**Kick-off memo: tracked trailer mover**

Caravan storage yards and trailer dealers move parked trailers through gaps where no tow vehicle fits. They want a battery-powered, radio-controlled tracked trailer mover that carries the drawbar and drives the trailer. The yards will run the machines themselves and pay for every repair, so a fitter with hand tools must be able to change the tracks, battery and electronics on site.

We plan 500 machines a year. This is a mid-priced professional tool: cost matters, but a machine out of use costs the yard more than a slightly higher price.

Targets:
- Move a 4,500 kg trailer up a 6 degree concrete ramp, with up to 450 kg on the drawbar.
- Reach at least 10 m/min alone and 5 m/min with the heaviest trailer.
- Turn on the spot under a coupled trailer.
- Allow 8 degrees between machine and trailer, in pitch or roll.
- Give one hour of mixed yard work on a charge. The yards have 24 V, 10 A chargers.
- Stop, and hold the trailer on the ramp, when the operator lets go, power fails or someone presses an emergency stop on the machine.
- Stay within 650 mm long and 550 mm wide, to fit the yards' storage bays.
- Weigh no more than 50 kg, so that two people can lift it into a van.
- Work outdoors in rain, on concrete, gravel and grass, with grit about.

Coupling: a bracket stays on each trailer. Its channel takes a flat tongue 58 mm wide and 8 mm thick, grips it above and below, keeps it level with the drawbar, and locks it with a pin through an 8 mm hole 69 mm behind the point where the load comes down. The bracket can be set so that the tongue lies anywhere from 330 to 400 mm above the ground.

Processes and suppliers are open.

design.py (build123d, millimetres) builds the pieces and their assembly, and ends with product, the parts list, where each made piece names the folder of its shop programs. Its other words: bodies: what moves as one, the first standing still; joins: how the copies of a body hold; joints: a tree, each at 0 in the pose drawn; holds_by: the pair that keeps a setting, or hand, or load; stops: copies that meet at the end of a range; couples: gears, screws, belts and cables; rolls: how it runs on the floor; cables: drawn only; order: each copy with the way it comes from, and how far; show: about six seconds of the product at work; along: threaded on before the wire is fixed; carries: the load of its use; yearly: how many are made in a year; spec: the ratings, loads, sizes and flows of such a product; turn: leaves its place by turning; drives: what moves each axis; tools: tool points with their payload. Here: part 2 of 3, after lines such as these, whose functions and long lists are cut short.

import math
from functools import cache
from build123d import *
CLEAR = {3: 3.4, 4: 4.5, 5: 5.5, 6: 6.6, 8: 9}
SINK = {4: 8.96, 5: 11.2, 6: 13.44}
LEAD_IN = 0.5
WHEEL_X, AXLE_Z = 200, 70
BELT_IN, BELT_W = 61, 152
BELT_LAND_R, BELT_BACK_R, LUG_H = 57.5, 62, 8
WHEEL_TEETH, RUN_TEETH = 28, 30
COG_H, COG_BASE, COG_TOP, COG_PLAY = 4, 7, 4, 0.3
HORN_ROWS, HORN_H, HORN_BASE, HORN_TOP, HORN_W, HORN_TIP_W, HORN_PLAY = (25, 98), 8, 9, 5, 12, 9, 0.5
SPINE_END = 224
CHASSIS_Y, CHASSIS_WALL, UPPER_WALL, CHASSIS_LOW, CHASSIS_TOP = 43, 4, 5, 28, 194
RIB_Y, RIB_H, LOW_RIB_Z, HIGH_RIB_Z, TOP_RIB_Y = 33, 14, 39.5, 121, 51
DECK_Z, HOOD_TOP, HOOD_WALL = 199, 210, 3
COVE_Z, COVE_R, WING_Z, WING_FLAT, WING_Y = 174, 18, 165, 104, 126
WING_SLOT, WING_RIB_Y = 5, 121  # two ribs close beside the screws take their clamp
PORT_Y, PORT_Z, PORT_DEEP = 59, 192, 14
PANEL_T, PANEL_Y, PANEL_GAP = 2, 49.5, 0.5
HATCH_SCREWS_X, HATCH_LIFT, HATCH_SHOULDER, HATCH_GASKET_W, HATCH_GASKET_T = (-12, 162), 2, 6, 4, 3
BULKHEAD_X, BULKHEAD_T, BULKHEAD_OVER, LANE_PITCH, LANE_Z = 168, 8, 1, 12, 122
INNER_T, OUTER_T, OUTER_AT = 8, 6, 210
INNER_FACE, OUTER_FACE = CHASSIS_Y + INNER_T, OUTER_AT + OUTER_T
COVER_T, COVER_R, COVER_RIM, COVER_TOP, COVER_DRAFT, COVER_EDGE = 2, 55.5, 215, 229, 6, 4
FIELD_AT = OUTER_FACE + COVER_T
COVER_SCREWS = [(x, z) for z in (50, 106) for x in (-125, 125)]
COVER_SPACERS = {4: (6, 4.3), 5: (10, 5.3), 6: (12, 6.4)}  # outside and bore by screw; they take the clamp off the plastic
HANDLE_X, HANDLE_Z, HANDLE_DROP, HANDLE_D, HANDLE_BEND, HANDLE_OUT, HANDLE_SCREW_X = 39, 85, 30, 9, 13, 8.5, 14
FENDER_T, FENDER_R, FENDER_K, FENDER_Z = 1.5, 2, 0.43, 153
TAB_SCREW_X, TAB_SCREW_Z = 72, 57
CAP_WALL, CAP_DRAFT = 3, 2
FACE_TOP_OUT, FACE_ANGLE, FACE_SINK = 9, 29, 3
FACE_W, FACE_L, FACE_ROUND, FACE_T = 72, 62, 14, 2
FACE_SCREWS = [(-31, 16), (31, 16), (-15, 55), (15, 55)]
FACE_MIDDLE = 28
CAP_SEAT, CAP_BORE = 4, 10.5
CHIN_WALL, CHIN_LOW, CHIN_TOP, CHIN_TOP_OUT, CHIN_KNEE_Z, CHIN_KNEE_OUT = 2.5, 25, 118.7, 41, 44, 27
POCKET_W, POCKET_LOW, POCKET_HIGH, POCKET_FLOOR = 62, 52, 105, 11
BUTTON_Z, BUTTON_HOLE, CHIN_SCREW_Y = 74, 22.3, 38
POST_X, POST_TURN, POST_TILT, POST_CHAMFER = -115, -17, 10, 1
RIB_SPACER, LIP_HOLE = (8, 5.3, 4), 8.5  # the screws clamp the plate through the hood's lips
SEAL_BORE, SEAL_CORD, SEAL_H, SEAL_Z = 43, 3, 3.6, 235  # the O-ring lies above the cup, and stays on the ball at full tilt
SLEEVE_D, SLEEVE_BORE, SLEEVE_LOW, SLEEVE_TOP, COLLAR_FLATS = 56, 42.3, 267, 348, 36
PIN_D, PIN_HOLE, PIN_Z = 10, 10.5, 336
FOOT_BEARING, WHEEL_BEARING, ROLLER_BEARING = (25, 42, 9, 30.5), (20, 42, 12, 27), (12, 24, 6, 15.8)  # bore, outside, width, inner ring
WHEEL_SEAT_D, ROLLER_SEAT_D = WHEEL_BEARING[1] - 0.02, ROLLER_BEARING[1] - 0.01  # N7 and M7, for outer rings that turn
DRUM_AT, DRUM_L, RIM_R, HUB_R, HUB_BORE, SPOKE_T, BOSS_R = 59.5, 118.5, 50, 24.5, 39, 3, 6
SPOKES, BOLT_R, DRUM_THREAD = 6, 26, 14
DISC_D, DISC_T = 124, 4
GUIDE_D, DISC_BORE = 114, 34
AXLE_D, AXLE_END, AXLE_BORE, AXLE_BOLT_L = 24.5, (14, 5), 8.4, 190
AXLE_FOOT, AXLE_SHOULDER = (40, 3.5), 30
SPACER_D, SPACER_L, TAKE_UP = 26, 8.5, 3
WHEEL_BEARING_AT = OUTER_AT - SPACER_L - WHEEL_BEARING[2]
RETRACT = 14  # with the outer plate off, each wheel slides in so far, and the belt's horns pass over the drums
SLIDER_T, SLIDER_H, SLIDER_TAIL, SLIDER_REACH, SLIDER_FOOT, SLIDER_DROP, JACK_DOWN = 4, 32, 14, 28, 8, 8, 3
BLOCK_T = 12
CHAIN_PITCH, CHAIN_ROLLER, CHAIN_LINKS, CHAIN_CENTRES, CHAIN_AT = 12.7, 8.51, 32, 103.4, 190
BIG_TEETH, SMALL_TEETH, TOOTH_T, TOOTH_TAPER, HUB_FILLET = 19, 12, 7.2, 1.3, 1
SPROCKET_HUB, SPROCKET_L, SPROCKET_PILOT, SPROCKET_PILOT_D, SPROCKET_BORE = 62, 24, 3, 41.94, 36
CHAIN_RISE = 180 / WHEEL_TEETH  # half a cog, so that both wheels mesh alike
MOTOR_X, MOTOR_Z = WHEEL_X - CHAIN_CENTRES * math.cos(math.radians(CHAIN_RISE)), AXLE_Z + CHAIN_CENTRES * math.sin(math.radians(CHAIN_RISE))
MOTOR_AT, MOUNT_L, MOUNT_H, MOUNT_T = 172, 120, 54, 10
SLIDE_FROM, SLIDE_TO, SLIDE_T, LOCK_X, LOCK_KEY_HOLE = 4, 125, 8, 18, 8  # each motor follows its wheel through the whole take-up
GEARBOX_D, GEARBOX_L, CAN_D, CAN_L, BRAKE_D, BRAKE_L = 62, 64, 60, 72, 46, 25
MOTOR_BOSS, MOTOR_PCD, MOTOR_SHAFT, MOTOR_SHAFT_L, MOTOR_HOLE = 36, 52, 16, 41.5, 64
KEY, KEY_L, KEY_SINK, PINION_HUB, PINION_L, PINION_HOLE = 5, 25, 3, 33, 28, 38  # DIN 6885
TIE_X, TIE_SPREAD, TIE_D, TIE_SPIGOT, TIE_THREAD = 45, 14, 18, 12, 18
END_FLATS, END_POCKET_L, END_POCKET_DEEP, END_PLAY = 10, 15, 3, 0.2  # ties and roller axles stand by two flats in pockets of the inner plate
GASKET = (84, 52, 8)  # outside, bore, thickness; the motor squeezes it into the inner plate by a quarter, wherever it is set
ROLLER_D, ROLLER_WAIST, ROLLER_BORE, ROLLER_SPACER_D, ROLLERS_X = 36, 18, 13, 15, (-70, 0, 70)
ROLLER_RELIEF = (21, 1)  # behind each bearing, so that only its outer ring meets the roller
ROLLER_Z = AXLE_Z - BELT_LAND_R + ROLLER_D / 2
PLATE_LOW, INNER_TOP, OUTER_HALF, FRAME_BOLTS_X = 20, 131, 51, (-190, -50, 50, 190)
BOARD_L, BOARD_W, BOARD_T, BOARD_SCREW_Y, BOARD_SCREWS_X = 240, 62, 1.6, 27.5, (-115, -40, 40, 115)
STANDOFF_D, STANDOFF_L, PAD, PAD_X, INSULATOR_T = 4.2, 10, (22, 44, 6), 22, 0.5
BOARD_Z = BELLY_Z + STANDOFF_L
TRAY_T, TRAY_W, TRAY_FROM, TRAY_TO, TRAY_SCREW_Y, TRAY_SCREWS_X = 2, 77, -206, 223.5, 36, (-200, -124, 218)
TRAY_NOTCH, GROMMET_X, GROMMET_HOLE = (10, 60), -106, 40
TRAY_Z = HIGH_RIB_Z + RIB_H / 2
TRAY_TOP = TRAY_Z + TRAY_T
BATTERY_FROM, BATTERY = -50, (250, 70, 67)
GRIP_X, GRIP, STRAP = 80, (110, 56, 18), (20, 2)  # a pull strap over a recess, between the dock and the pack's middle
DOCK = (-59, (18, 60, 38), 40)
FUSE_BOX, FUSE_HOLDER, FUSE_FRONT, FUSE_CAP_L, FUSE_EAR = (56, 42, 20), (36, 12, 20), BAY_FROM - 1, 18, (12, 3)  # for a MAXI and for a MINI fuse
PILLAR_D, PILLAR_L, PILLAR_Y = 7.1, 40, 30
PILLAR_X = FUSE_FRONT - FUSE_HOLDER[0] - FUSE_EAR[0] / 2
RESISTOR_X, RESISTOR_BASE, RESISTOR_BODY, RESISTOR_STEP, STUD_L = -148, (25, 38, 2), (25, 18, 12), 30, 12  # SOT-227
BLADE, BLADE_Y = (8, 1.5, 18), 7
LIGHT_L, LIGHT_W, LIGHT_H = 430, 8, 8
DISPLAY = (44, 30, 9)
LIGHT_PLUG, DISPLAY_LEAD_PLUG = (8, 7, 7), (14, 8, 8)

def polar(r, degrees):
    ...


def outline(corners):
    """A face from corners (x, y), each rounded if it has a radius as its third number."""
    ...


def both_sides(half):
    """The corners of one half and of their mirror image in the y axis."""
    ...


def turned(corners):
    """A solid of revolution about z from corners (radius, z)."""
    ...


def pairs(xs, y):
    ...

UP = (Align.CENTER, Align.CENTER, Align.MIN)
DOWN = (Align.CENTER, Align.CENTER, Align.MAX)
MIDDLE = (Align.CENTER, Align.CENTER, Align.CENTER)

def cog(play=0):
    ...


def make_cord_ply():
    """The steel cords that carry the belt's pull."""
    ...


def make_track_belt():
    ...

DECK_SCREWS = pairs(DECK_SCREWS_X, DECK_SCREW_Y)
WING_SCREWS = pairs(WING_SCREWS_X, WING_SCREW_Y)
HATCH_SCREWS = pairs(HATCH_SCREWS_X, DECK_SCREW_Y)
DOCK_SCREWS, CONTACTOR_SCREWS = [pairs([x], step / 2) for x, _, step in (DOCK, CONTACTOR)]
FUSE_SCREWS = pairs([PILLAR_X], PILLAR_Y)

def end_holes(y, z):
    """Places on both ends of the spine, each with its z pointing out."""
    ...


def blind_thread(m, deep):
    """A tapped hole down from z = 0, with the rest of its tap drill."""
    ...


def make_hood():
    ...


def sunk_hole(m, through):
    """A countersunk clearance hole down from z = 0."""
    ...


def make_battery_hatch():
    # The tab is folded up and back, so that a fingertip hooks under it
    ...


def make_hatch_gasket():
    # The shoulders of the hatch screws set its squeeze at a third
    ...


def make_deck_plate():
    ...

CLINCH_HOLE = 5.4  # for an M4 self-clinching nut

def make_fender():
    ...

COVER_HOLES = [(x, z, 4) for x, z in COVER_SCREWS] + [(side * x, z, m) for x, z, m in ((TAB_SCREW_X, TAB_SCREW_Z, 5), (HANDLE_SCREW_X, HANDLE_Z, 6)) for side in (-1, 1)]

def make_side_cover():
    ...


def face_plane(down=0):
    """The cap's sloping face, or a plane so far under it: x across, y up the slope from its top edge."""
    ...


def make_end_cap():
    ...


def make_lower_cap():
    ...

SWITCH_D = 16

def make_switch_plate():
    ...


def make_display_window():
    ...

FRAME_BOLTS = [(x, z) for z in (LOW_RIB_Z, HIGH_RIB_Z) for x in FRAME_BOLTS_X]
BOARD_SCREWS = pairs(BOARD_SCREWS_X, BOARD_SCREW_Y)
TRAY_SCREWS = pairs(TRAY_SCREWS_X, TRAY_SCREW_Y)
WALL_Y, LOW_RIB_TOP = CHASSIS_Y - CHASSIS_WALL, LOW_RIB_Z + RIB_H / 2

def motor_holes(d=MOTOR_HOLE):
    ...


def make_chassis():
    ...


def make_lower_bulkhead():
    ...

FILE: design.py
def make_upper_bulkhead():
    with BuildPart() as bulkhead:
        with BuildSketch():
            with Locations((0, (TRAY_TOP + CHASSIS_TOP) / 2)):
                RectangleRounded(2 * (WALL_Y + BULKHEAD_OVER), CHASSIS_TOP - TRAY_TOP + 2 * BULKHEAD_OVER, 1)
        extrude(amount=BULKHEAD_T)
    return bulkhead.part


# ---- Track frame: x along it, y up, z outward
TIES = [(side * TIE_X, MOTOR_Z + up * TIE_SPREAD) for side in (1, -1) for up in (-1, 1)]
ROLLER_AXLES = [(x, ROLLER_Z) for x in ROLLERS_X]
CROSS_SCREWS = TIES + ROLLER_AXLES
LOCK_SCREWS = [(side * LOCK_X, MOTOR_Z + up * TIE_SPREAD) for side in (1, -1) for up in (-1, 1)]
FRAME_GAP = OUTER_AT - INNER_FACE


def axle_slots(inward):
    with BuildSketch(mode=Mode.PRIVATE) as slots:
        with Locations(*[(side * (WHEEL_X + (TAKE_UP - inward) / 2), AXLE_Z) for side in (-1, 1)]):
            SlotCenterToCenter(TAKE_UP + inward, AXLE_END[0] + 0.3)
    return slots.sketch


def inner_plate_blank():
    with BuildSketch(mode=Mode.PRIVATE) as blank:
        with Locations((0, (PLATE_LOW + INNER_TOP) / 2)):
            RectangleRounded(2 * SPINE_END, INNER_TOP - PLATE_LOW, 10)
        add(axle_slots(RETRACT), mode=Mode.SUBTRACT)
        with Locations((-MOTOR_X, MOTOR_Z), (MOTOR_X, MOTOR_Z)):
            Circle(GASKET[0] / 2 + 0.1, mode=Mode.SUBTRACT)
    return blank.sketch


def end_pocket():
    with BuildSketch(mode=Mode.PRIVATE) as pocket:
        SlotOverall(END_POCKET_L, END_FLATS + END_PLAY)
    return pocket.sketch


def make_inner_plate():
    with BuildPart() as plate:
        extrude(inner_plate_blank(), INNER_T)
        with Locations(*[(x, z, INNER_T) for x, z in FRAME_BOLTS], *[Pos(x, z) * Rot(180, 0, 0) for x, z in CROSS_SCREWS]):
            add(sunk_hole(6, INNER_T), mode=Mode.SUBTRACT)
        with BuildSketch(Plane.XY.offset(INNER_T)):
            with Locations(*CROSS_SCREWS):
                add(end_pocket())
        extrude(amount=-END_POCKET_DEEP, mode=Mode.SUBTRACT)
    return plate.part


def outer_plate_blank():
    with BuildSketch(mode=Mode.PRIVATE) as blank:
        with Locations((0, AXLE_Z)):
            RectangleRounded(2 * SPINE_END, 2 * OUTER_HALF, 25)
        add([axle_slots(TAKE_UP), motor_holes(PINION_HOLE)], mode=Mode.SUBTRACT)
        with Locations(*[(side * (MOTOR_X + WHEEL_X + 11) / 2, AXLE_Z + 4) for side in (-1, 1)]):  # windows on the chains
            RectangleRounded(42, 56, 10, mode=Mode.SUBTRACT)
        with Locations(*LOCK_SCREWS):  # a long key reaches the slides' screws
            Circle(LOCK_KEY_HOLE / 2, mode=Mode.SUBTRACT)
    return blank.sketch


def make_outer_plate():
    with BuildPart() as plate:
        extrude(outer_plate_blank(), OUTER_T)
        with Locations(*[(x, z, OUTER_T) for x, z in TIES]):
            add(sunk_hole(6, OUTER_T), mode=Mode.SUBTRACT)
        with Locations(*ROLLER_AXLES):
            Cylinder((ROLLER_BEARING[0] + END_PLAY) / 2, END_POCKET_DEEP, align=UP, mode=Mode.SUBTRACT)
            Cylinder(CLEAR[6] / 2, OUTER_T, align=UP, mode=Mode.SUBTRACT)
        for x, z, m in COVER_HOLES:
            with Locations((x, z)):
                Cylinder(m / 2, OUTER_T, align=UP, mode=Mode.SUBTRACT)
    return plate.part


MOTOR_SCREWS = [polar(MOTOR_PCD / 2, 45 + 90 * k) for k in range(4)]
MOUNT_AT = MOTOR_AT - MOUNT_T


def motor_plate_blank():
    with BuildSketch(mode=Mode.PRIVATE) as blank:
        RectangleRounded(MOUNT_L, MOUNT_H, 6)
        with Locations(*pairs((-TIE_X, TIE_X), TIE_SPREAD)):
            Circle(TIE_SPIGOT / 2 + 0.2, mode=Mode.SUBTRACT)
    return blank.sketch


def make_motor_plate():
    """It stands on the ties and carries both slides of a track, so that their chains pull against each other."""
    with BuildPart() as plate:
        extrude(motor_plate_blank(), MOUNT_T)
        with Locations(*pairs((-LOCK_X, LOCK_X), TIE_SPREAD)):
            Cylinder(6 / 2, MOUNT_T, align=UP, mode=Mode.SUBTRACT)
    return plate.part


def motor_slide_blank():
    with BuildSketch(mode=Mode.PRIVATE) as blank:
        with Locations(((SLIDE_FROM + SLIDE_TO) / 2 - MOTOR_X, 0)):
            RectangleRounded(SLIDE_TO - SLIDE_FROM, MOUNT_H, 6)
        Circle(MOTOR_BOSS / 2 + 0.15, mode=Mode.SUBTRACT)
        for x, width in ((TIE_X, TIE_SPIGOT + 0.4), (LOCK_X, CLEAR[6])):
            with Locations(*pairs([x - MOTOR_X], TIE_SPREAD)):
                SlotCenterToCenter(2 * TAKE_UP, width, mode=Mode.SUBTRACT)
    return blank.sketch


def make_motor_slide():
    """About its motor. The ties guide it; their sleeves and two lock screws clamp it once the belt and then the chain are set."""
    with BuildPart() as slide:
        extrude(motor_slide_blank(), SLIDE_T)
        with Locations(*[(x, y, SLIDE_T) for x, y in MOTOR_SCREWS]):
            add(sunk_hole(5, SLIDE_T), mode=Mode.SUBTRACT)
    return slide.part


def shaft_corners(steps):
    """The corners (radius, z) of a shaft from steps (diameter, length), with a lead-in on its ends and journals."""
    corners, z, sizes = [], 0, [0, *[d for d, _ in steps], 0]
    for before, (d, length), after in zip(sizes, steps, sizes[2:]):
        r, (first, last) = d / 2, [other == 0 or other < d < max(sizes) for other in (before, after)]
        corners += [(r - LEAD_IN, z), (r, z + LEAD_IN)] if first else [(r, z)]
        z += length
        corners += [(r, z - LEAD_IN), (r - LEAD_IN, z)] if last else [(r, z)]
    return corners


TIE_PILOT, ROLLER_FLATS_L = END_POCKET_DEEP - END_PLAY, END_POCKET_DEEP + 0.5
TIE_STEPS = [(TIE_SPIGOT, TIE_PILOT), (TIE_D, MOUNT_AT - INNER_FACE), (TIE_SPIGOT, OUTER_AT - MOUNT_AT - 0.5)]
ROLLER_STEPS = [(ROLLER_BEARING[0], FRAME_GAP + 2 * END_POCKET_DEEP)]


def cross_member(steps, flats_l):
    """A shaft along z, tapped at both ends, with two flats on its foot."""
    length = sum(step[1] for step in steps)
    with BuildPart(mode=Mode.PRIVATE) as shaft:
        add(turned([(0, 0), *shaft_corners(steps), (0, length)]))
        with Locations((0, 0, length), Rot(180, 0, 0)):
            add(blind_thread(6, TIE_THREAD), mode=Mode.SUBTRACT)
        with Locations(*pairs([0], END_FLATS)):
            Box(END_POCKET_L, END_FLATS, flats_l, align=UP, mode=Mode.SUBTRACT)
    return shaft.part


def make_cross_tie():
    return cross_member(TIE_STEPS, TIE_PILOT)


def axle_corners():
    """The corners (radius, z) from the pilot in the inner plate's slot to that in the outer plate's."""
    (end, foot, shoulder, seat, body, journal), c = [d / 2 for d in (AXLE_END[0], AXLE_FOOT[0], AXLE_SHOULDER, FOOT_BEARING[0], AXLE_D, WHEEL_BEARING[0])], LEAD_IN
    first, heel, seat_end, neck = INNER_FACE - AXLE_END[1], INNER_FACE + AXLE_FOOT[1], DRUM_AT + FOOT_BEARING[2] + 1, OUTER_AT - c
    last = neck + AXLE_END[1]
    return [(end - c, first), (end, first + c), (end, INNER_FACE), (foot, INNER_FACE), (foot, heel), (shoulder, heel), (shoulder, DRUM_AT), (seat, DRUM_AT), (seat, seat_end), (body, seat_end + 2),
            (body, WHEEL_BEARING_AT), (journal, WHEEL_BEARING_AT), (journal, neck - c), (journal - c, neck), (end, neck), (end, last - c), (end - c, last)]


def make_wheel_axle():
    """It stands on its own foot. One bolt goes through it from outside, and clamps both its ends."""
    corners = axle_corners()
    return turned([(AXLE_BORE / 2, corners[0][1]), *corners, (AXLE_BORE / 2, corners[-1][1])])


def make_roller_axle():
    return cross_member(ROLLER_STEPS, ROLLER_FLATS_L)


def bush(outside, bore, length):
    with BuildPart(mode=Mode.PRIVATE) as part:
        with BuildSketch():
            Circle(outside / 2)
            Circle(bore / 2, mode=Mode.SUBTRACT)
        extrude(amount=length)
    return part.part


TIE_SLEEVE = (TIE_D, TIE_SPIGOT + 0.5, OUTER_AT - MOTOR_AT - SLIDE_T)
AXLE_SPACER = (SPACER_D, WHEEL_BEARING[0] + 0.2, SPACER_L)
ROLLER_SPACER = (ROLLER_SPACER_D, ROLLER_BEARING[0] + 0.2, SPACER_L - 0.15)


def make_tie_sleeve():
    return bush(*TIE_SLEEVE)


def make_axle_spacer():
    return bush(*AXLE_SPACER)


def make_roller_spacer():
    return bush(*ROLLER_SPACER)


ROLLER_AT, ROLLER_L, ROLLER_SEAT = INNER_FACE + SPACER_L, FRAME_GAP - 2 * SPACER_L, ROLLER_BEARING[2]
HORN_WAY = HORN_W + 2 * HORN_PLAY
WAIST_FROM, WAIST_TO = [BELT_IN + row + side * HORN_WAY / 2 - ROLLER_AT for row, side in zip(HORN_ROWS, (-1, 1))]


def make_road_roller():
    """Its two treads run on the belt's smooth edges, and their flanks guide the horns."""
    r, waist, seat, bore, c = ROLLER_D / 2, ROLLER_WAIST / 2, ROLLER_SEAT_D / 2, ROLLER_BORE / 2, LEAD_IN
    relief, floor = ROLLER_RELIEF[0] / 2, ROLLER_SEAT + ROLLER_RELIEF[1]
    end = [(bore, floor), (relief, floor), (relief, ROLLER_SEAT), (seat, ROLLER_SEAT), (seat, c), (seat + c, 0), (r - 1, 0), (r, 1)]
    middle = [(r, WAIST_FROM - 1), (r - 1, WAIST_FROM), (waist, WAIST_FROM), (waist, WAIST_TO), (r - 1, WAIST_TO), (r, WAIST_TO + 1)]
    return turned(end + middle + [(x, ROLLER_L - z) for x, z in end[::-1]])


SLIDER_END = SLIDER_REACH + SLIDER_FOOT


def block_section():
    return outline([(-SLIDER_TAIL, 0, 0.5), (SLIDER_REACH, 0, 1), (SLIDER_REACH, -SLIDER_DROP, 0.5), (SLIDER_END, -SLIDER_DROP, 0.5), (SLIDER_END, SLIDER_T, 2),
                    (SLIDER_TAIL, SLIDER_T, 2), (SLIDER_TAIL, BLOCK_T, 2), (-SLIDER_TAIL, BLOCK_T, 2)])


def tensioner(section, hole):
    with BuildPart(mode=Mode.PRIVATE) as part:
        extrude(Plane.XZ * section, SLIDER_H / 2, both=True)
        Cylinder(hole / 2, BLOCK_T, align=UP, mode=Mode.SUBTRACT)
        with Locations((SLIDER_REACH + SLIDER_FOOT / 2, 0, -JACK_DOWN)):
            Cylinder(5 / 2, SLIDER_FOOT + 2, rotation=(0, 90, 0), mode=Mode.SUBTRACT)
    return part.part


def make_tension_slider():
    """Tempered steel: it bridges the outer plate's slot under the head of the axle's bolt."""
    return tensioner(outline([(-SLIDER_TAIL, 0), (SLIDER_REACH, 0), (SLIDER_REACH, -SLIDER_DROP), (SLIDER_END, -SLIDER_DROP), (SLIDER_END, SLIDER_T), (-SLIDER_TAIL, SLIDER_T)]), AXLE_BORE)


def make_tension_block():
    """The inner slider, tapped for the axle's bolt; the notch in the chassis keeps it from turning."""
    return tensioner(block_section(), 8)


# ---- End wheel: it turns about z, and its motor lies toward -x
WHEEL_BOLTS = [polar(BOLT_R, 360 / SPOKES * k) for k in range(SPOKES)]


def drum_section():
    with BuildSketch(mode=Mode.PRIVATE) as windows:
        Circle(RIM_R)
        Circle(HUB_R, mode=Mode.SUBTRACT)
        with PolarLocations((HUB_R + RIM_R) / 2, SPOKES):
            Rectangle(RIM_R - HUB_R + 2, SPOKE_T, mode=Mode.SUBTRACT)
        with Locations(*WHEEL_BOLTS):
            Circle(BOSS_R, mode=Mode.SUBTRACT)
        fillet(windows.vertices(), 2)
    with BuildSketch(mode=Mode.PRIVATE) as section:
        Circle(BELT_LAND_R)
        with Locations(*[Rot(0, 0, (k + 0.5) * 360 / WHEEL_TEETH) * Pos(0, BELT_LAND_R) for k in range(WHEEL_TEETH)]):
            add(cog(COG_PLAY), mode=Mode.SUBTRACT)
        add(windows.sketch, mode=Mode.SUBTRACT)
        Circle(HUB_BORE / 2, mode=Mode.SUBTRACT)
    return section.sketch


def bearing_seat(deep):
    """A seat down from z = 0, with its lead-in."""
    r = WHEEL_SEAT_D / 2
    return turned([(0, 0), (r + LEAD_IN, 0), (r, -LEAD_IN), (r, -deep), (0, -deep)])


GROOVE_R, GROOVES = BELT_LAND_R - HORN_H - 1, [BELT_IN + row - HORN_WAY / 2 - DRUM_AT for row in HORN_ROWS]
DRUM_SEATS = (2 * SPROCKET_PILOT, FOOT_BEARING[2])  # for the sprocket's pilot, and for the foot bearing


def make_wheel_drum():
    with BuildPart() as drum:
        extrude(drum_section(), DRUM_L)
        with Locations(*[(0, 0, z) for z in GROOVES]):  # for the horns; they open the rim, and let the dirt out of the teeth
            add(bush(2 * BELT_LAND_R + 2, 2 * GROOVE_R, HORN_WAY), mode=Mode.SUBTRACT)
        for end, deep in zip((Pos(0, 0, DRUM_L), Rot(180, 0, 0)), DRUM_SEATS):
            with Locations(end):
                add(bearing_seat(deep), mode=Mode.SUBTRACT)
                with Locations(*WHEEL_BOLTS):
                    add(blind_thread(6, DRUM_THREAD), mode=Mode.SUBTRACT)
    return drum.part


def disc_blank(d):
    with BuildSketch(mode=Mode.PRIVATE) as blank:
        Circle(d / 2)
        Circle(DISC_BORE / 2, mode=Mode.SUBTRACT)
    return blank.sketch


def wheel_disc(d):
    with BuildPart(mode=Mode.PRIVATE) as disc:
        extrude(disc_blank(d), DISC_T)
        with Locations(*[(x, y, DISC_T) for x, y in WHEEL_BOLTS]):
            add(sunk_hole(6, DISC_T), mode=Mode.SUBTRACT)
    return disc.part


def make_flange_disc():
    """It guides the belt's inner edge."""
    return wheel_disc(DISC_D)


def make_guide_disc():
    """It carries the belt's outer edge beyond the chain."""
    return wheel_disc(GUIDE_D)


def pitch_radius(teeth):
    return CHAIN_PITCH / 2 / math.sin(math.pi / teeth)


def tip_radius(teeth):
    return round(2 * pitch_radius(teeth) + 0.5 * CHAIN_ROLLER) / 2


def tooth_gap(teeth):
    """ISO 606 gap on the x axis: from the seat's floor over its end and the flank to beyond the tip."""
    seat, flank, half = 0.505 * CHAIN_ROLLER + 0.1, 0.12 * CHAIN_ROLLER * (teeth + 2), 65 - 45 / teeth
    p = Vector(pitch_radius(teeth), 0)
    centre = p + Vector(polar(seat + flank, 180 - half))
    on_flank = [centre + Vector(polar(flank, -half + math.degrees(run / flank))) for run in (0, 2.8, 5.6)]
    return [(p.X - seat, 0), *[(v.X, v.Y) for v in on_flank]]


def tooth_gaps(teeth):
    floor, end, middle, tip = tooth_gap(teeth)
    low = [(x, -y) for x, y in (end, middle, tip)]
    with BuildSketch(mode=Mode.PRIVATE) as gap:
        with BuildLine():
            ThreePointArc(end, floor, low[0])
            ThreePointArc(*low)
            Polyline(low[2], (tip[0] + 3, -tip[1]), (tip[0] + 3, tip[1]), tip)
            ThreePointArc(tip, middle, end)
        make_face()
    with BuildSketch(mode=Mode.PRIVATE) as gaps:
        with PolarLocations(0, teeth):
            add(gap.sketch)
    return gaps.sketch


def tooth_rim(teeth):
    """The section of the toothed rim, centred on z = 0."""
    tip, t = tip_radius(teeth), TOOTH_T / 2
    return [(tip - CHAIN_PITCH / 2, -t), (tip, TOOTH_TAPER - t), (tip, t - TOOTH_TAPER), (tip - CHAIN_PITCH / 2, t)]


SPROCKET_SEAT = DRUM_AT + DRUM_L + SPROCKET_L - WHEEL_BEARING_AT + 0.3  # with room behind the outer bearing, so that the axle's bolt doesn't load the balls


def make_wheel_sprocket():
    hub, half, t, pilot, bore = SPROCKET_HUB / 2, SPROCKET_L / 2, TOOTH_T / 2, SPROCKET_PILOT_D / 2, SPROCKET_BORE / 2
    foot = -half - SPROCKET_PILOT
    with BuildPart() as sprocket:
        add(turned([(bore, foot), (pilot - LEAD_IN, foot), (pilot, foot + LEAD_IN), (pilot, -half), (hub, -half), (hub, -t, HUB_FILLET), *tooth_rim(BIG_TEETH), (hub, t, HUB_FILLET), (hub, half), (bore, half)]))
        extrude(tooth_gaps(BIG_TEETH), t, both=True, mode=Mode.SUBTRACT)
        with Locations((0, 0, half)):
            add(bearing_seat(SPROCKET_SEAT), mode=Mode.SUBTRACT)
        with Locations(*WHEEL_BOLTS):
            Cylinder(CLEAR[6] / 2, SPROCKET_L, mode=Mode.SUBTRACT)
    return sprocket.part


def make_motor_gasket():
    return bush(*GASKET)


# ---- Electrics
def make_battery_tray():
    with BuildPart() as tray:
        with BuildSketch():
            with Locations(((TRAY_FROM + TRAY_TO) / 2, 0)):
                RectangleRounded(TRAY_TO - TRAY_FROM, TRAY_W, 2)
            with Locations((GROMMET_X, 0)):
                Circle(GROMMET_HOLE / 2, mode=Mode.SUBTRACT)
            with Locations((TRAY_TO, 0)):  # way for the leads of the display and the lights
                RectangleRounded(2 * TRAY_NOTCH[0], TRAY_NOTCH[1], 3, mode=Mode.SUBTRACT)
            with Locations(*DOCK_SCREWS, *CONTACTOR_SCREWS):
                Circle(CLEAR[4] / 2, mode=Mode.SUBTRACT)
            with Locations(*FUSE_SCREWS):
                Circle(PILLAR_D / 2, mode=Mode.SUBTRACT)
            with Locations(*[(x, y + math.copysign(3, y)) for x, y in TRAY_SCREWS]):
                SlotCenterToCenter(6, CLEAR[3], rotation=90, mode=Mode.SUBTRACT)
        extrude(amount=TRAY_T)
    return tray.part


def make_controller_board():
    with BuildPart() as board:
        with BuildSketch():
            Rectangle(BOARD_L, BOARD_W)
            with Locations(*BOARD_SCREWS):
                Circle(3.2 / 2, mode=Mode.SUBTRACT)
        extrude(amount=BOARD_T)
    return board.part


# ---- Bought parts
def key_socket(across, deep):
    with BuildPart(mode=Mode.PRIVATE) as socket:
        with BuildSketch():
            RegularPolygon(across / 2, 6, major_radius=False)
        extrude(amount=-deep)
    return socket.part


def shank(m, length):
    return [(0, -length), (0.4 * m, -length), (m / 2, 0.1 * m - length)]


@cache
def make_button_screw(m, length):
    d, h, key = {3: (5.7, 1.65, 2), 4: (7.6, 2.2, 2.5), 5: (9.5, 2.75, 3), 6: (10.5, 3.3, 4), 8: (14, 4.4, 5)}[m]  # ISO 7380
    with BuildPart() as screw:
        with BuildSketch(Plane.XZ):
            with BuildLine():
                Polyline((0.4 * m, h), (0, h), *shank(m, length), (m / 2, 0), (d / 2, 0), (d / 2, 0.15 * h))
                RadiusArc((d / 2, 0.15 * h), (0.4 * m, h), -0.55 * d)
            make_face()
        revolve(axis=Axis.Z)
        with Locations((0, 0, h)):
            add(key_socket(key, 0.6 * h), mode=Mode.SUBTRACT)
    return screw.part


@cache
def make_sunk_screw(m, length):
    with BuildPart() as screw:  # ISO 10642
        add(turned([*shank(m, length), (m / 2, (m - SINK[m]) / 2), (SINK[m] / 2, 0), (0, 0)]))
        add(key_socket({4: 2.5, 5: 3, 6: 4}[m], 0.4 * m), mode=Mode.SUBTRACT)
    return screw.part


@cache
def make_set_screw(m, length):
    with BuildPart() as screw:  # ISO 4026
        add(turned([*shank(m, length), (m / 2, 0), (0, 0)]))
        add(key_socket(m / 2, m / 2), mode=Mode.SUBTRACT)
    return screw.part


@cache
def make_cap_screw(m, length):
    d, key = {6: (10, 5)}[m]  # ISO 4762
    with BuildPart() as screw:
        add(turned([*shank(m, length), (m / 2, 0), (d / 2, 0), (d / 2, 0.9 * m), (d / 2 - 0.1 * m, m), (0, m)]))
        with Locations((0, 0, m)):
            add(key_socket(key, 0.55 * m), mode=Mode.SUBTRACT)
    return screw.part


def make_axle_bolt():
    with BuildPart() as bolt:  # ISO 4017 M8
        add(turned([*shank(8, AXLE_BOLT_L), (8 / 2, 0), (0, 0)]))
        with BuildSketch():
            RegularPolygon(13 / 2, 6, major_radius=False)
        extrude(amount=5.3)
    return bolt.part


HATCH_THREAD = 12


def make_hatch_screw():
    """Its shoulder stands on z = 0."""
    r, high = HATCH_SHOULDER / 2, HATCH_LIFT + PANEL_T
    with BuildPart() as screw:
        add(turned([*shank(4, HATCH_THREAD), (2, 0), (r, 0), (r, high), (5, high), (5, high + 2.5, 1), (0, high + 2.5)]))
        with Locations((0, 0, high + 2.5)):  # cross recess
            Box(4.4, 1, 4, mode=Mode.SUBTRACT)
            Box(1, 4.4, 4, mode=Mode.SUBTRACT)
    return screw.part


def hex_nut(m, across, high):
    with BuildPart(mode=Mode.PRIVATE) as nut:
        with BuildSketch():
            RegularPolygon(across / 2, 6, major_radius=False)
            Circle(m / 2, mode=Mode.SUBTRACT)
        extrude(amount=high)
    return nut.part


def make_lock_nut():
    with BuildPart() as nut:  # ISO 10511 M3
        add(hex_nut(3, 5.5, 2.4))
        add(turned([(1.5, 2.4), (2.6, 2.4), (2.2, 4), (1.5, 4)]))
    return nut.part


def make_grommet():
    hole, bore, flange, lip = GROMMET_HOLE / 2, 16, 24, 2.2
    return turned([(bore, -lip, 0.4), (flange, -lip, 0.9), (flange, 0, 0.9), (hole, 0), (hole, TRAY_T), (flange, TRAY_T, 0.9), (flange, TRAY_T + lip, 0.9), (bore, TRAY_T + lip, 0.4)])


def make_clinch_nut():
    return turned([(2, -0.9), (CLINCH_HOLE / 2, -0.9), (CLINCH_HOLE / 2, 0), (3.95, 0), (3.95, 2), (2, 2)])


def make_bearing_rings(bearing):
    bore, outside, width, inner = bearing
    return bush(inner, bore, width), bush(outside, inner + 0.2, width)


def make_gearbox():
    with BuildPart() as gearbox:
        Cylinder(GEARBOX_D / 2, GEARBOX_L, align=DOWN)
        Cylinder(MOTOR_BOSS / 2, 4, align=UP)
        chamfer([gearbox.edges().filter_by(GeomType.CIRCLE).sort_by(Axis.Z)[k] for k in (0, -1)], LEAD_IN)
        Cylinder(MOTOR_SHAFT / 2 + 2.05, 2 * 20, mode=Mode.SUBTRACT)
        with Locations(*MOTOR_SCREWS):
            Cylinder(5 / 2, 12, align=DOWN, mode=Mode.SUBTRACT)
    return gearbox.part


def make_motor():
    with BuildPart() as motor:
        with Locations((0, 0, -GEARBOX_L)):
            Cylinder(CAN_D / 2, CAN_L, align=DOWN)
        chamfer(motor.edges().sort_by(Axis.Z)[0], 1)
    return motor.part


def make_brake():
    with BuildPart() as brake:
        with Locations((0, 0, -GEARBOX_L - CAN_L)):
            Cylinder(BRAKE_D / 2, BRAKE_L, align=DOWN)
        fillet(brake.edges().sort_by(Axis.Z)[0], 2)
    return brake.part


PINION_SEAT = CHAIN_AT - TOOTH_T / 2 - MOTOR_AT
KEY_MIDDLE, GRUB_UP = PINION_SEAT + PINION_L / 2, 16


def make_key():
    with BuildPart() as key:
        with BuildSketch(Plane.YZ.offset(MOTOR_SHAFT / 2 - KEY_SINK)):
            SlotOverall(KEY_L, KEY, rotation=90)
        extrude(amount=KEY)
    return key.part


def make_motor_shaft():
    r = MOTOR_SHAFT / 2
    with BuildPart() as shaft:
        add(turned([(0, -20), (r + 2, -20), (r + 2, PINION_SEAT), (r, PINION_SEAT), (r, MOTOR_SHAFT_L), (r - LEAD_IN, MOTOR_SHAFT_L + LEAD_IN), (0, MOTOR_SHAFT_L + LEAD_IN)]))
        with Locations((0, 0, KEY_MIDDLE)):
            add(make_key(), mode=Mode.SUBTRACT)
    return shaft.part


def make_motor_sprocket():
    t, bore, hub = TOOTH_T / 2, MOTOR_SHAFT / 2, PINION_HUB / 2
    with BuildPart() as sprocket:
        add(turned([(bore, -t), *tooth_rim(SMALL_TEETH), (hub, t), (hub, PINION_L - t), (bore, PINION_L - t)]))
        extrude(tooth_gaps(SMALL_TEETH), t, both=True, mode=Mode.SUBTRACT)
        Box(bore + KEY - KEY_SINK + 0.3, KEY, 2 * PINION_L, align=(Align.MIN, Align.CENTER, Align.CENTER), mode=Mode.SUBTRACT)
        with Locations((hub / 2, 0, GRUB_UP)):
            Cylinder(5 / 2, hub + 1, rotation=(0, 90, 0), mode=Mode.SUBTRACT)
    return sprocket.part


def chain_pins():
    """The pins, one pitch apart, from the far side of the wheel's sprocket round the motor's."""
    big, small = pitch_radius(BIG_TEETH), pitch_radius(SMALL_TEETH)
    leave = 90 + math.degrees(math.asin((big - small) / CHAIN_CENTRES))
    pins = []
    for k in range(CHAIN_LINKS // 2 + 1):
        round_big, round_small = k * 360 / BIG_TEETH, 180 - (CHAIN_LINKS / 2 - k) * 360 / SMALL_TEETH
        if round_big <= leave:
            pins.append(Vector(polar(big, round_big)))
        elif round_small >= leave:
            pins.append(Vector(polar(small, round_small)) - Vector(CHAIN_CENTRES, 0))
        else:
            pins.append(Vector(polar(big, leave)) + Vector(polar(CHAIN_PITCH * (k - leave * BIG_TEETH / 360), leave + 90)))
    return pins + [Vector(p.X, -p.Y) for p in pins[-2:0:-1]]


def make_chain():
    between, inner, outer, over_pins, plate_h, pin_d = 7.75, 11.3, 14.5, 17, 11.5, 4.45  # 08B-1
    pins = chain_pins()
    links = [Pos((a + b) / 2) * Rot(0, 0, math.degrees(math.atan2(b.Y - a.Y, b.X - a.X))) for a, b in zip(pins, pins[1:] + pins[:1])]
    with BuildPart() as chain:
        with Locations(*pins):
            Cylinder(CHAIN_ROLLER / 2, between)
            Cylinder(pin_d / 2, over_pins)
        for first, low, high in ((0, between, inner), (1, inner, outer)):
            with BuildSketch(Plane.XY.offset(low / 2), Plane.XY.offset(-high / 2)):
                with Locations(*links[first::2]):
                    SlotCenterToCenter(CHAIN_PITCH, plate_h - first)
            extrude(amount=(high - low) / 2)
    return chain.part


HANDLE_EYE, HANDLE_PLATE_T, HANDLE_PIN = 6, 2, 4


def make_handle_plate():
    """z outward from the cover, the pivots on y = 0."""
    ear = HANDLE_D / 2 + 0.3
    with BuildPart() as plate:
        with BuildSketch():
            with Locations((0, -2)):
                RectangleRounded(2 * (HANDLE_X + ear + 3), 20, 2)
            with Locations((-HANDLE_SCREW_X, 0), (HANDLE_SCREW_X, 0)):
                Circle(CLEAR[6] / 2, mode=Mode.SUBTRACT)
        extrude(amount=HANDLE_PLATE_T)
        for side in (-1, 1):
            for x in (HANDLE_X - ear - 2, HANDLE_X + ear):
                extrude(Plane.YZ.offset(min(side * x, side * (x + 2))) * outline(both_sides([(6, 1), (4.5, HANDLE_OUT + 4.5, 4)])), 2)
            with Locations((side * HANDLE_X, 0, HANDLE_OUT)):
                Cylinder(HANDLE_PIN / 2, 2 * ear + 1, rotation=(0, 90, 0))
            with Locations((side * HANDLE_X, -10, 0)):  # the bail rests here
                Box(HANDLE_D, 3, HANDLE_OUT - HANDLE_D / 2, align=UP)
    return plate.part


def make_handle_bail():
    """About its pivots; a heel on each eye stops it when it stands level."""
    with BuildPart() as bail:
        with BuildLine():
            path = FilletPolyline((-HANDLE_X, -3), (-HANDLE_X, -HANDLE_DROP), (HANDLE_X, -HANDLE_DROP), (HANDLE_X, -3), radius=HANDLE_BEND)
        with BuildSketch(Plane(path @ 0, z_dir=path % 0)):
            Circle(HANDLE_D / 2)
        sweep()
        with Locations((-HANDLE_X, 0), (HANDLE_X, 0)):
            Cylinder(HANDLE_EYE, HANDLE_D + 0.2, rotation=(0, 90, 0))
            Box(HANDLE_D + 0.2, HANDLE_OUT - HANDLE_PLATE_T, 4, align=(Align.CENTER, Align.MIN, Align.MIN))
            Cylinder(HANDLE_PIN / 2 + 0.1, HANDLE_D + 1, rotation=(0, 90, 0), mode=Mode.SUBTRACT)
    return bail.part

PIN_HEAD_AT, PIN_TIP_AT, KEEPER_D, KEEPER_L, KEEPER_DROOP = SLEEVE_D / 2, SLEEVE_D / 2 + 7, 2.5, 45, 42


def make_lock_pin():
    """Along z about the sleeve's axis, its head toward +z."""
    r = PIN_D / 2
    with BuildPart() as pin:
        add(turned([(0, -PIN_TIP_AT), (r - 1.5, -PIN_TIP_AT), (r, 1.5 - PIN_TIP_AT), (r, PIN_HEAD_AT), (r + 2.5, PIN_HEAD_AT), (r + 2.5, PIN_HEAD_AT + 6, 1.5), (0, PIN_HEAD_AT + 6)]))
        with Locations((0, 0, PIN_HEAD_AT + 3)):
            Cylinder(KEEPER_D / 2 + 0.05, 2 * PIN_D, rotation=(0, 90, 0), mode=Mode.SUBTRACT)
    return pin.part


def make_pin_keeper():
    """The spring wire from the pin's head round the sleeve to an eye on its tip."""
    z, eye = PIN_HEAD_AT + 3, PIN_D / 2 + KEEPER_D / 2 + 0.05
    with BuildPart() as keeper:
        with BuildLine():
            path = FilletPolyline((PIN_D / 2 + 3, 0, z), (-KEEPER_L, 0, z), (-KEEPER_L, 0, -z), (-eye, 0, -z), radius=5)
        with BuildSketch(Plane(path @ 0, z_dir=path % 0)):
            Circle(KEEPER_D / 2 - 0.1)
        sweep()
        with Locations((0, 0, -z)):
            Torus(eye, KEEPER_D / 2)
    return keeper.part


def make_ball_seal():
    with BuildPart() as seal:
        Torus((SEAL_BORE - SEAL_CORD) / 2, SEAL_CORD / 2)
    return seal.part


STOP_D, STOP_HEAD, STOP_COLLAR_H, STOP_RISE, STOP_TRAVEL = 22, 30, 11, 39, 5
STOP_DEEP, STOP_LEAD_PLUG = 34, (16, 16, 12)


def make_stop_body():
    stem, floor = 0.41 * STOP_D + 0.15, STOP_COLLAR_H - 0.8 - STOP_TRAVEL
    return turned([(0, -13), (STOP_D / 2, -13), (STOP_D / 2, 0), (14.75, 0), (14.75, STOP_COLLAR_H, 1.2), (stem, STOP_COLLAR_H), (stem, floor), (0, floor)])


def make_stop_head():
    stem, foot = 0.41 * STOP_D, STOP_COLLAR_H - 0.8
    return turned([(0, foot), (stem, foot), (stem, STOP_RISE - 19), (STOP_HEAD / 2, STOP_RISE - 19, 1.5), (STOP_HEAD / 2, STOP_RISE, 7), (0, STOP_RISE)])


def make_panel_ring():
    with BuildPart() as ring:
        add(bush(29, STOP_D, 6))
        with PolarLocations(14.5, 12):
            Cylinder(1.45, 12, mode=Mode.SUBTRACT)
    return ring.part


def make_stop_contacts():
    with BuildPart() as contacts:
        with Locations((0, 0, -13)):
            add(block((29.5, 29.5, STOP_DEEP - 13), 2, DOWN))
    return contacts.part


def round_plug(d, length):
    """A sealed plug down from z = 0, with its lead moulded in."""
    return turned([(0, 0), (d / 2, 0), (d / 2, -length, 2), (0, -length)])


SOCKET_DEEP, CHARGE_LEAD_PLUG = 24, (18, 16)


def make_charging_socket():
    with BuildPart() as socket:
        add(turned([(0, -SOCKET_DEEP), (8, -SOCKET_DEEP), (8, -13), (STOP_D / 2, -13), (STOP_D / 2, 14), (0, 14)]))
        with BuildSketch():
            RectangleRounded(32, 32, 4)
        extrude(amount=4)
    return socket.part


def make_socket_cap():
    with BuildPart() as cap:
        add(turned([(STOP_D / 2, 5), (14, 5), (14, 28, 3), (0, 28), (0, 14), (STOP_D / 2, 14)]))
        with Locations((0, 0, 28)):
            Cylinder(4, 3)
    return cap.part


SWITCH_DEEP, SWITCH_LEAD_PLUG = 26, (15, 12)


def make_power_switch():
    with BuildPart() as switch:
        r = SWITCH_D / 2
        add(turned([(0, -SWITCH_DEEP), (r - 1, -SWITCH_DEEP), (r - 1, -15), (r, -15), (r, 0), (r + 1, 0), (r + 1, 1.2), (r + 0.2, 2), (6.1, 2), (6.1, -3), (0, -3)]))
    return switch.part


def make_power_button():
    return turned([(0, -0.5), (6, -0.5), (6, 2.3, 0.3), (0, 2.3)])


def block(size, radius, align=UP):
    with BuildPart(mode=Mode.PRIVATE) as part:
        Box(*size, align=align)
        fillet(part.edges().filter_by(Axis.Z), radius)
    return part.part


def make_display():
    return block(DISPLAY, 2, DOWN)


def make_light_strip():
    with BuildPart() as strip:
        extrude(Plane.YZ * outline([(0, 0), (LIGHT_W, 0, 1), (LIGHT_W, LIGHT_H, 3.5), (0, LIGHT_H)]), LIGHT_L / 2, both=True)
    return strip.part


RAIL_NECK, RAIL_OUT, RAIL_LEAD, RAIL_PLAY = 3, 7, (1.4, 8), 0.2  # the lead-ins of rail and slot take up the bay's play of 2


def rail_section(play, z):
    """The T on which the battery slides down onto its blades."""
    return Pos(0, 0, z) * Rot(0, 0, -90) * outline(both_sides([(12 + play, -3), (12 + play, RAIL_NECK - play), (17 + play, RAIL_NECK - play), (17 + play, RAIL_OUT + play)]))


def make_dock_blade():
    with BuildPart() as blade:
        Box(*BLADE, align=(Align.MIN, Align.CENTER, Align.MIN))
        chamfer(blade.edges().filter_by(Axis.X).group_by(Axis.Z)[-1], 0.5)
    return blade.part


def make_battery():
    with BuildPart() as battery:
        Box(*BATTERY, align=(Align.MIN, Align.CENTER, Align.MIN))
        fillet(battery.edges(), 3)
        extrude(rail_section(RAIL_PLAY, 0), DOCK[1][2] + RAIL_PLAY, mode=Mode.SUBTRACT)
        loft([rail_section(RAIL_PLAY + RAIL_LEAD[0], 0), rail_section(RAIL_PLAY, RAIL_LEAD[1])], ruled=True, mode=Mode.SUBTRACT)
        with Locations(*pairs([RAIL_OUT], BLADE_Y)):  # jaws for the blades, open below
            Box(BLADE[0] + 0.5, BLADE[1], DOCK[1][2], align=(Align.MIN, Align.CENTER, Align.MIN), mode=Mode.SUBTRACT)
        with Locations((GRIP_X, 0, BATTERY[2])):
            add(block(GRIP, 6, DOWN), mode=Mode.SUBTRACT)
            Box(GRIP[0], *STRAP, align=DOWN)
    return battery.part


def housing(unit, radius):
    """A housing with two M4 inserts in its foot."""
    _, size, step = unit
    with BuildPart(mode=Mode.PRIVATE) as part:
        add(block(size, radius))
        with Locations(*pairs([0], step / 2)):
            Cylinder(4 / 2, 8, align=UP, mode=Mode.SUBTRACT)
    return part.part


def make_battery_dock():
    (length, width, height), (lead, over) = DOCK[1], RAIL_LEAD
    with BuildPart() as dock:
        add(housing(DOCK, 2))
        extrude(Plane.XZ * outline([(length / 2 - 2 * lead, height), (length / 2, height), (length / 2, height - over)]), width, both=True, mode=Mode.SUBTRACT)
        with BuildPart(mode=Mode.PRIVATE) as rail:
            extrude(rail_section(0, 0), height - over)
            loft([rail_section(0, height - over), rail_section(-lead, height)], ruled=True)
        with Locations((length / 2, 0)):
            add(rail.part)
    return dock.part


def fuse_holder(size, ears_y, ears_z):
    """On the pillars' line, with its cap toward +x and its leads toward -x."""
    (length, width, height), front, (ear, thick) = size, FUSE_FRONT - PILLAR_X, FUSE_EAR
    with BuildPart(mode=Mode.PRIVATE) as holder:
        with Locations((front - length / 2, 0, 1)):
            add(block(size, 2))
        with BuildSketch(Plane.YZ.offset(front - FUSE_CAP_L)):  # the cap's seam
            with Locations((0, 1 + height / 2)):
                Rectangle(width + 1, height + 1)
                Rectangle(width - 2, height - 2, mode=Mode.SUBTRACT)
        extrude(amount=1, mode=Mode.SUBTRACT)
        with BuildSketch(Plane.XY.offset(ears_z)):
            RectangleRounded(ear, 2 * ears_y + ear, 2)
            with Locations(*pairs([0], ears_y)):
                Circle(CLEAR[4] / 2, mode=Mode.SUBTRACT)
        extrude(amount=thick)
    return holder.part


def make_fuse_box():
    return fuse_holder(FUSE_BOX, PILLAR_Y, 0)


def make_fuse_holder():
    return fuse_holder(FUSE_HOLDER, 0, FUSE_EAR[1])


def make_braking_resistor():
    with BuildPart() as resistor:
        add(block(RESISTOR_BASE, 4))
        add(block(RESISTOR_BODY, 1))
        with Locations(*pairs([0], RESISTOR_STEP / 2)):
            Cylinder(CLEAR[4] / 2, RESISTOR_BASE[2], align=UP, mode=Mode.SUBTRACT)
    return resistor.part


def make_clinch_stud():
    return turned([(0, 0), (2, 0), (2, STUD_L - 0.4), (1.6, STUD_L), (0, STUD_L)])


# ---- Where things stand
TURNS = (0, 180)
UNITS = [Rot(0, 0, turn) * Location(Plane.XZ) for turn in TURNS]  # right track, left track
ENDS = [Rot(0, 0, turn) * Location(Plane.YZ.offset(SPINE_END)) for turn in TURNS]  # display end, post end
CORNERS = [(unit, side) for unit in UNITS for side in (1, -1)]
AXLES = [unit * Pos(side * WHEEL_X, AXLE_Z) * Rot(0, 0, 90 - 90 * side) for unit, side in CORNERS]
WHEELS = [axle * Rot(0, 0, -side * CHAIN_RISE) for axle, (_, side) in zip(AXLES, CORNERS)]
MOTORS = [unit * Pos(side * MOTOR_X, MOTOR_Z, MOTOR_AT) * Rot(0, 0, 90 - 90 * side) for unit, side in CORNERS]
PINIONS = [wheel * Pos(-CHAIN_CENTRES, 0, MOTOR_AT) for wheel in WHEELS]
ROLLERS = [unit * Pos(x, ROLLER_Z) for unit in UNITS for x in ROLLERS_X]
FLIP = Rot(180, 0, 0)
BLOCKS, SLIDERS = [[axle * place for axle in AXLES] for place in (Pos(0, 0, CHASSIS_Y) * FLIP, Pos(0, 0, OUTER_FACE))]
HANDLES = [unit * Pos(0, HANDLE_Z, FIELD_AT) for unit in UNITS]
SIDES = [Rot(0, 0, turn) for turn in TURNS[::-1]]  # for pieces drawn on the +y side
FACES = [end * Location(face_plane(FACE_SINK)) for end in ENDS]
POCKETS = [end * Pos(0, BUTTON_Z, POCKET_FLOOR) for end in ENDS]
SWITCH = FACES[1] * Pos(0, -FACE_MIDDLE, FACE_T)
SOCKET = Pos(POST_X, 0)
POST = SOCKET * Rot(0, 0, POST_TURN)
PIN = POST * Pos(0, 0, PIN_Z) * Location(Plane.XZ) * Rot(0, 0, KEEPER_DROOP)
DRUM_END = DRUM_AT + DRUM_L + SPROCKET_L
JACK_L, WASHER_T, LOCK_WASHER = 20, 0.8, (12, 6.4, 1.6)
FUSE_BOX_Z = TRAY_Z + PILLAR_L
RESISTORS = [Pos(RESISTOR_X, side * WALL_Y, MOTOR_Z) * Rot(90 * side, 0, 0) for side in (-1, 1)]
STUDS = [place * Pos(x, y) for place in RESISTORS for x, y in pairs([0], RESISTOR_STEP / 2)]
BOARD_TOP = BOARD_Z + BOARD_T
HATCH_Z = DECK_Z + HATCH_LIFT
LIGHT_Y, LIGHT_Z = WING_RIB_Y + LIGHT_W / 2, FENDER_Z + 0.3 + LIGHT_H / 2
# The controller's sockets, by the middle of their pins
XT60_PITCH, XT30_PITCH, XH_PITCH, VH_PITCH = 7.2, 5, 2.5, 3.96
BATTERY_PLUGS, RESISTOR_PLUG, STOP_PLUG, RECEIVER_PLUG, DISPLAY_PLUG = [(-113, 0), (-103, 0)], (-96, 19), (64, 25), (95, 17), (113, 8)
MOTOR_PLUGS, BRAKE_PLUGS, LIGHT_PLUGS = [(0, -16.5), (0, -5.5), (0, 5.5), (0, 16.5)], [(66, -17), (-66, -17), (-66, 17), (66, 17)], [(101, 26), (92, 26)]

if __name__ == "__main__":
    belt, cover, fender, cap, chin = make_track_belt(), make_side_cover(), make_fender(), make_end_cap(), make_lower_cap()
    inner_plate, outer_plate, motor_plate, tie, tie_sleeve = make_inner_plate(), make_outer_plate(), make_motor_plate(), make_cross_tie(), make_tie_sleeve()
    drum, flange_disc, guide_disc, sprocket = make_wheel_drum(), make_flange_disc(), make_guide_disc(), make_wheel_sprocket()
    axle, axle_spacer, axle_bolt, slider, tension_block, slide = make_wheel_axle(), make_axle_spacer(), make_axle_bolt(), make_tension_slider(), make_tension_block(), make_motor_slide()
    roller, roller_axle, roller_spacer, gasket = make_road_roller(), make_roller_axle(), make_roller_spacer(), make_motor_gasket()
    foot_rings, wheel_rings, roller_rings = [make_bearing_rings(size) for size in (FOOT_BEARING, WHEEL_BEARING, ROLLER_BEARING)]
    gearbox, motor, brake, shaft, key, pinion, chain = make_gearbox(), make_motor(), make_brake(), make_motor_shaft(), make_key(), make_motor_sprocket(), make_chain()
    jack_nut, lock_nut, clinch_nut, panel_ring = hex_nut(5, 8, 2.7), make_lock_nut(), make_clinch_nut(), make_panel_ring()
    hatch_screw, washer, rib_spacer, standoff = make_hatch_screw(), bush(9, 4.3, WASHER_T), bush(*RIB_SPACER), bush(STANDOFF_D, 3, STANDOFF_L)
    cover_spacers = {m: bush(*size, COVER_T) for m, size in COVER_SPACERS.items()}
    handle_plate, bail, light = make_handle_plate(), make_handle_bail(), make_light_strip()
    ply, pad, lower_bulkhead, upper_bulkhead = make_cord_ply(), block(PAD, 1), make_lower_bulkhead(), make_upper_bulkhead()
    small_holder, resistor, clinch_stud, resistor_nut = make_fuse_holder(), make_braking_resistor(), make_clinch_stud(), hex_nut(4, 7, 3.2)
    roller_seats = [place * Pos(0, 0, z) for place in ROLLERS for z in (ROLLER_AT, OUTER_AT - SPACER_L - ROLLER_BEARING[2])]
    jacks = [place * Pos(0, 0, -JACK_DOWN) * Rot(0, 90, 0) for place in BLOCKS + SLIDERS]
    assembly = Compound(children=[
        Pos() * make_chassis(),  # Chassis-1
        Pos() * make_hood(),  # Hood-1
        *[Pos(x, y, DECK_Z) * make_sunk_screw(5, 12) for x, y in DECK_SCREWS],  # Deck screw, thread lock
        Pos(0, 0, HATCH_Z) * make_battery_hatch(),  # Battery hatch-1
        Pos(0, 0, HATCH_Z - HATCH_GASKET_T) * make_hatch_gasket(),  # Hatch gasket-1
        *[Pos(x, y, DECK_Z) * hatch_screw for x, y in HATCH_SCREWS],  # Hatch screw, nylon patch
        Pos(0, 0, DECK_Z) * make_deck_plate(),  # Deck plate-1
        *[unit * Pos(0, 0, CHASSIS_Y) * inner_plate for unit in UNITS],  # Inner plate
        *[unit * Pos(x, z, INNER_FACE) * make_sunk_screw(6, 16) for unit in UNITS for x, z in FRAME_BOLTS],  # Frame screw, thread lock
        *[unit * Pos(0, 0, OUTER_AT) * outer_plate for unit in UNITS],  # Outer plate
        *[unit * Pos(x, z, INNER_FACE - TIE_PILOT) * tie for unit in UNITS for x, z in TIES],  # Cross tie
        *[unit * Pos(x, z, MOTOR_AT + SLIDE_T) * tie_sleeve for unit in UNITS for x, z in TIES],  # Tie sleeve
        *[unit * Pos(x, z, CHASSIS_Y) * FLIP * make_sunk_screw(6, 20) for unit in UNITS for x, z in CROSS_SCREWS],  # Tie screw, thread lock
        *[unit * Pos(x, z, OUTER_FACE) * make_sunk_screw(6, 20) for unit in UNITS for x, z in TIES],  # Outer tie screw, nylon patch
        *[place * Pos(0, 0, OUTER_FACE) * make_button_screw(6, 16) for place in ROLLERS],  # Roller screw, nylon patch
        *[place * Pos(0, 0, ROLLER_AT) * roller for place in ROLLERS],  # Road roller
        *[place * Pos(0, 0, INNER_FACE - END_POCKET_DEEP) * roller_axle for place in ROLLERS],  # Roller axle
        *[place * Pos(0, 0, z) * roller_spacer for place in ROLLERS for z in (INNER_FACE, OUTER_AT - SPACER_L)],  # Roller spacer
        *[seat * roller_rings[0] for seat in roller_seats],  # Roller bearing inner ring
        *[seat * roller_rings[1] for seat in roller_seats],  # Roller bearing outer ring
        *[wheel * Pos(0, 0, DRUM_AT) * drum for wheel in WHEELS],  # Wheel drum
        *[wheel * Pos(0, 0, CHAIN_AT) * sprocket for wheel in WHEELS],  # Wheel sprocket
        *[wheel * Pos(0, 0, DRUM_AT) * FLIP * flange_disc for wheel in WHEELS],  # Flange disc
        *[wheel * Pos(0, 0, DRUM_END) * guide_disc for wheel in WHEELS],  # Guide disc
        *[wheel * Pos(x, y, DRUM_AT - DISC_T) * FLIP * make_sunk_screw(6, 16) for wheel in WHEELS for x, y in WHEEL_BOLTS],  # Disc screw, thread lock
        *[wheel * Pos(x, y, DRUM_END + DISC_T) * make_sunk_screw(6, 40) for wheel in WHEELS for x, y in WHEEL_BOLTS],  # Sprocket screw, thread lock
        *[wheel * Pos(0, 0, DRUM_AT) * foot_rings[0] for wheel in WHEELS],  # Foot bearing inner ring
        *[wheel * Pos(0, 0, DRUM_AT) * foot_rings[1] for wheel in WHEELS],  # Foot bearing outer ring
        *[wheel * Pos(0, 0, WHEEL_BEARING_AT) * wheel_rings[0] for wheel in WHEELS],  # Wheel bearing inner ring
        *[wheel * Pos(0, 0, WHEEL_BEARING_AT) * wheel_rings[1] for wheel in WHEELS],  # Wheel bearing outer ring
        *[place * axle for place in AXLES],  # Wheel axle
        *[place * Pos(0, 0, OUTER_AT - SPACER_L) * axle_spacer for place in AXLES],  # Axle spacer
        *[place * slider for place in SLIDERS],  # Tension slider
        *[place * tension_block for place in BLOCKS],  # Tension block
        *[place * Pos(0, 0, SLIDER_T) * axle_bolt for place in SLIDERS],  # Axle bolt, thread lock
        *[jack * Pos(0, 0, SPINE_END - WHEEL_X + JACK_L) * make_set_screw(5, JACK_L) for jack in jacks],  # Tension screw
        *[jack * Pos(0, 0, SLIDER_END) * jack_nut for jack in jacks],  # Tension lock nut
        *[unit * Pos(0, MOTOR_Z, MOUNT_AT) * motor_plate for unit in UNITS],  # Motor plate
        *[place * slide for place in MOTORS],  # Motor slide
        *[unit * Pos(x, z, MOTOR_AT + SLIDE_T) * bush(*LOCK_WASHER) for unit in UNITS for x, z in LOCK_SCREWS],  # Slide washer
        *[unit * Pos(x, z, MOTOR_AT + SLIDE_T + LOCK_WASHER[2]) * make_cap_screw(6, 20) for unit in UNITS for x, z in LOCK_SCREWS],  # Slide screw, nylon patch
        *[place * Pos(x, y, SLIDE_T) * make_sunk_screw(5, 16) for place in MOTORS for x, y in MOTOR_SCREWS],  # Motor screw, thread lock
        *[place * gearbox for place in MOTORS],  # Planetary gearbox
        *[place * motor for place in MOTORS],  # Motor
        *[place * brake for place in MOTORS],  # Motor brake
        *[place * Pos(0, 0, CHASSIS_Y - MOTOR_AT) * gasket for place in MOTORS],  # Motor gasket
        *[place * shaft for place in PINIONS],  # Gearbox shaft
        *[place * Pos(0, 0, KEY_MIDDLE) * key for place in PINIONS],  # Key
        *[place * Pos(0, 0, CHAIN_AT - MOTOR_AT) * pinion for place in PINIONS],  # Motor sprocket
        *[place * Pos(MOTOR_SHAFT / 2 + KEY - KEY_SINK + 6, 0, CHAIN_AT - MOTOR_AT + GRUB_UP) * Rot(0, 90, 0) * make_set_screw(5, 6) for place in PINIONS],  # Sprocket set screw, thread lock
        *[wheel * Pos(0, 0, CHAIN_AT) * chain for wheel in WHEELS],  # Drive chain
        *[unit * Pos(0, AXLE_Z, BELT_IN) * belt for unit in UNITS],  # Track belt
        *[unit * Pos(0, AXLE_Z, BELT_IN) * ply for unit in UNITS],  # Cord ply
        *[unit * cover for unit in UNITS],  # Side cover
        *[unit * Pos(x, z, OUTER_FACE) * cover_spacers[4] for unit in UNITS for x, z in COVER_SCREWS],  # Cover spacer
        *[unit * Pos(x, z, FIELD_AT) * washer for unit in UNITS for x, z in COVER_SCREWS],  # Cover washer
        *[unit * Pos(x, z, FIELD_AT + WASHER_T) * make_button_screw(4, 8) for unit in UNITS for x, z in COVER_SCREWS],  # Cover screw, nylon patch
        *[unit * Pos(x, TAB_SCREW_Z, OUTER_FACE) * cover_spacers[5] for unit in UNITS for x in (-TAB_SCREW_X, TAB_SCREW_X)],  # Tab spacer
        *[unit * Pos(x, HANDLE_Z, OUTER_FACE) * cover_spacers[6] for unit in UNITS for x in (-HANDLE_SCREW_X, HANDLE_SCREW_X)],  # Handle spacer
        *[place * handle_plate for place in HANDLES],  # Handle plate
        *[place * Pos(0, 0, HANDLE_OUT) * bail for place in HANDLES],  # Handle bail
        *[place * Pos(x, 0, HANDLE_PLATE_T) * make_button_screw(6, 10) for place in HANDLES for x in (-HANDLE_SCREW_X, HANDLE_SCREW_X)],  # Handle screw, nylon patch
        *[side * fender for side in SIDES],  # Fender
        *[Pos(x, y, FENDER_Z - FENDER_T) * FLIP * clinch_nut for x, y in WING_SCREWS],  # Fender nut
        *[Pos(x, y, WING_Z) * make_button_screw(4, 16) for x, y in WING_SCREWS],  # Wing screw, nylon patch
        *[unit * Pos(x, TAB_SCREW_Z, FIELD_AT + FENDER_T) * make_button_screw(5, 10) for unit in UNITS for x in (-TAB_SCREW_X, TAB_SCREW_X)],  # Tab screw, nylon patch
        *[side * Pos(0, WING_RIB_Y, LIGHT_Z - LIGHT_H / 2) * light for side in SIDES],  # Light strip
        *[Pos((LIGHT_L + LIGHT_PLUG[0]) / 2, side * LIGHT_Y, LIGHT_Z) * block(LIGHT_PLUG, 1, MIDDLE) for side in (-1, 1)],  # Light strip plug
        *[end * cap for end in ENDS],  # End cap
        *[end * chin for end in ENDS],  # Lower cap
        *[place * Pos(0, 0, CAP_SEAT) * make_button_screw(5, 16) for place in end_holes(PORT_Y, PORT_Z) + end_holes(CHIN_SCREW_Y, LOW_RIB_Z)],  # Cap screw, nylon patch
        FACES[0] * make_display_window(),  # Display window-1
        FACES[0] * Pos(0, -FACE_MIDDLE) * make_display(),  # Display-1
        FACES[0] * Pos(0, -FACE_MIDDLE, -DISPLAY[2]) * block(DISPLAY_LEAD_PLUG, 2, DOWN),  # Display plug-1
        FACES[1] * make_switch_plate(),  # Switch plate-1
        *[FACES[1] * Pos(x, -down, FACE_T) * make_button_screw(3, 10) for x, down in FACE_SCREWS],  # Switch plate screw
        *[FACES[1] * Pos(x, -down, -CAP_WALL) * FLIP * lock_nut for x, down in FACE_SCREWS],  # Switch plate nut
        SWITCH * make_power_switch(),  # Power switch-1
        SWITCH * make_power_button(),  # Power button-1
        SWITCH * Pos(0, 0, -FACE_T - 3) * hex_nut(SWITCH_D, 18, 3),  # Power switch nut-1
        SWITCH * Pos(0, 0, -SWITCH_DEEP) * round_plug(*SWITCH_LEAD_PLUG),  # Power switch plug-1
        POCKETS[0] * make_stop_body(),  # Emergency stop body-1
        POCKETS[0] * make_stop_head(),  # Emergency stop head-1
        POCKETS[0] * Pos(0, 0, -CHIN_WALL - 6) * panel_ring,  # Emergency stop nut-1
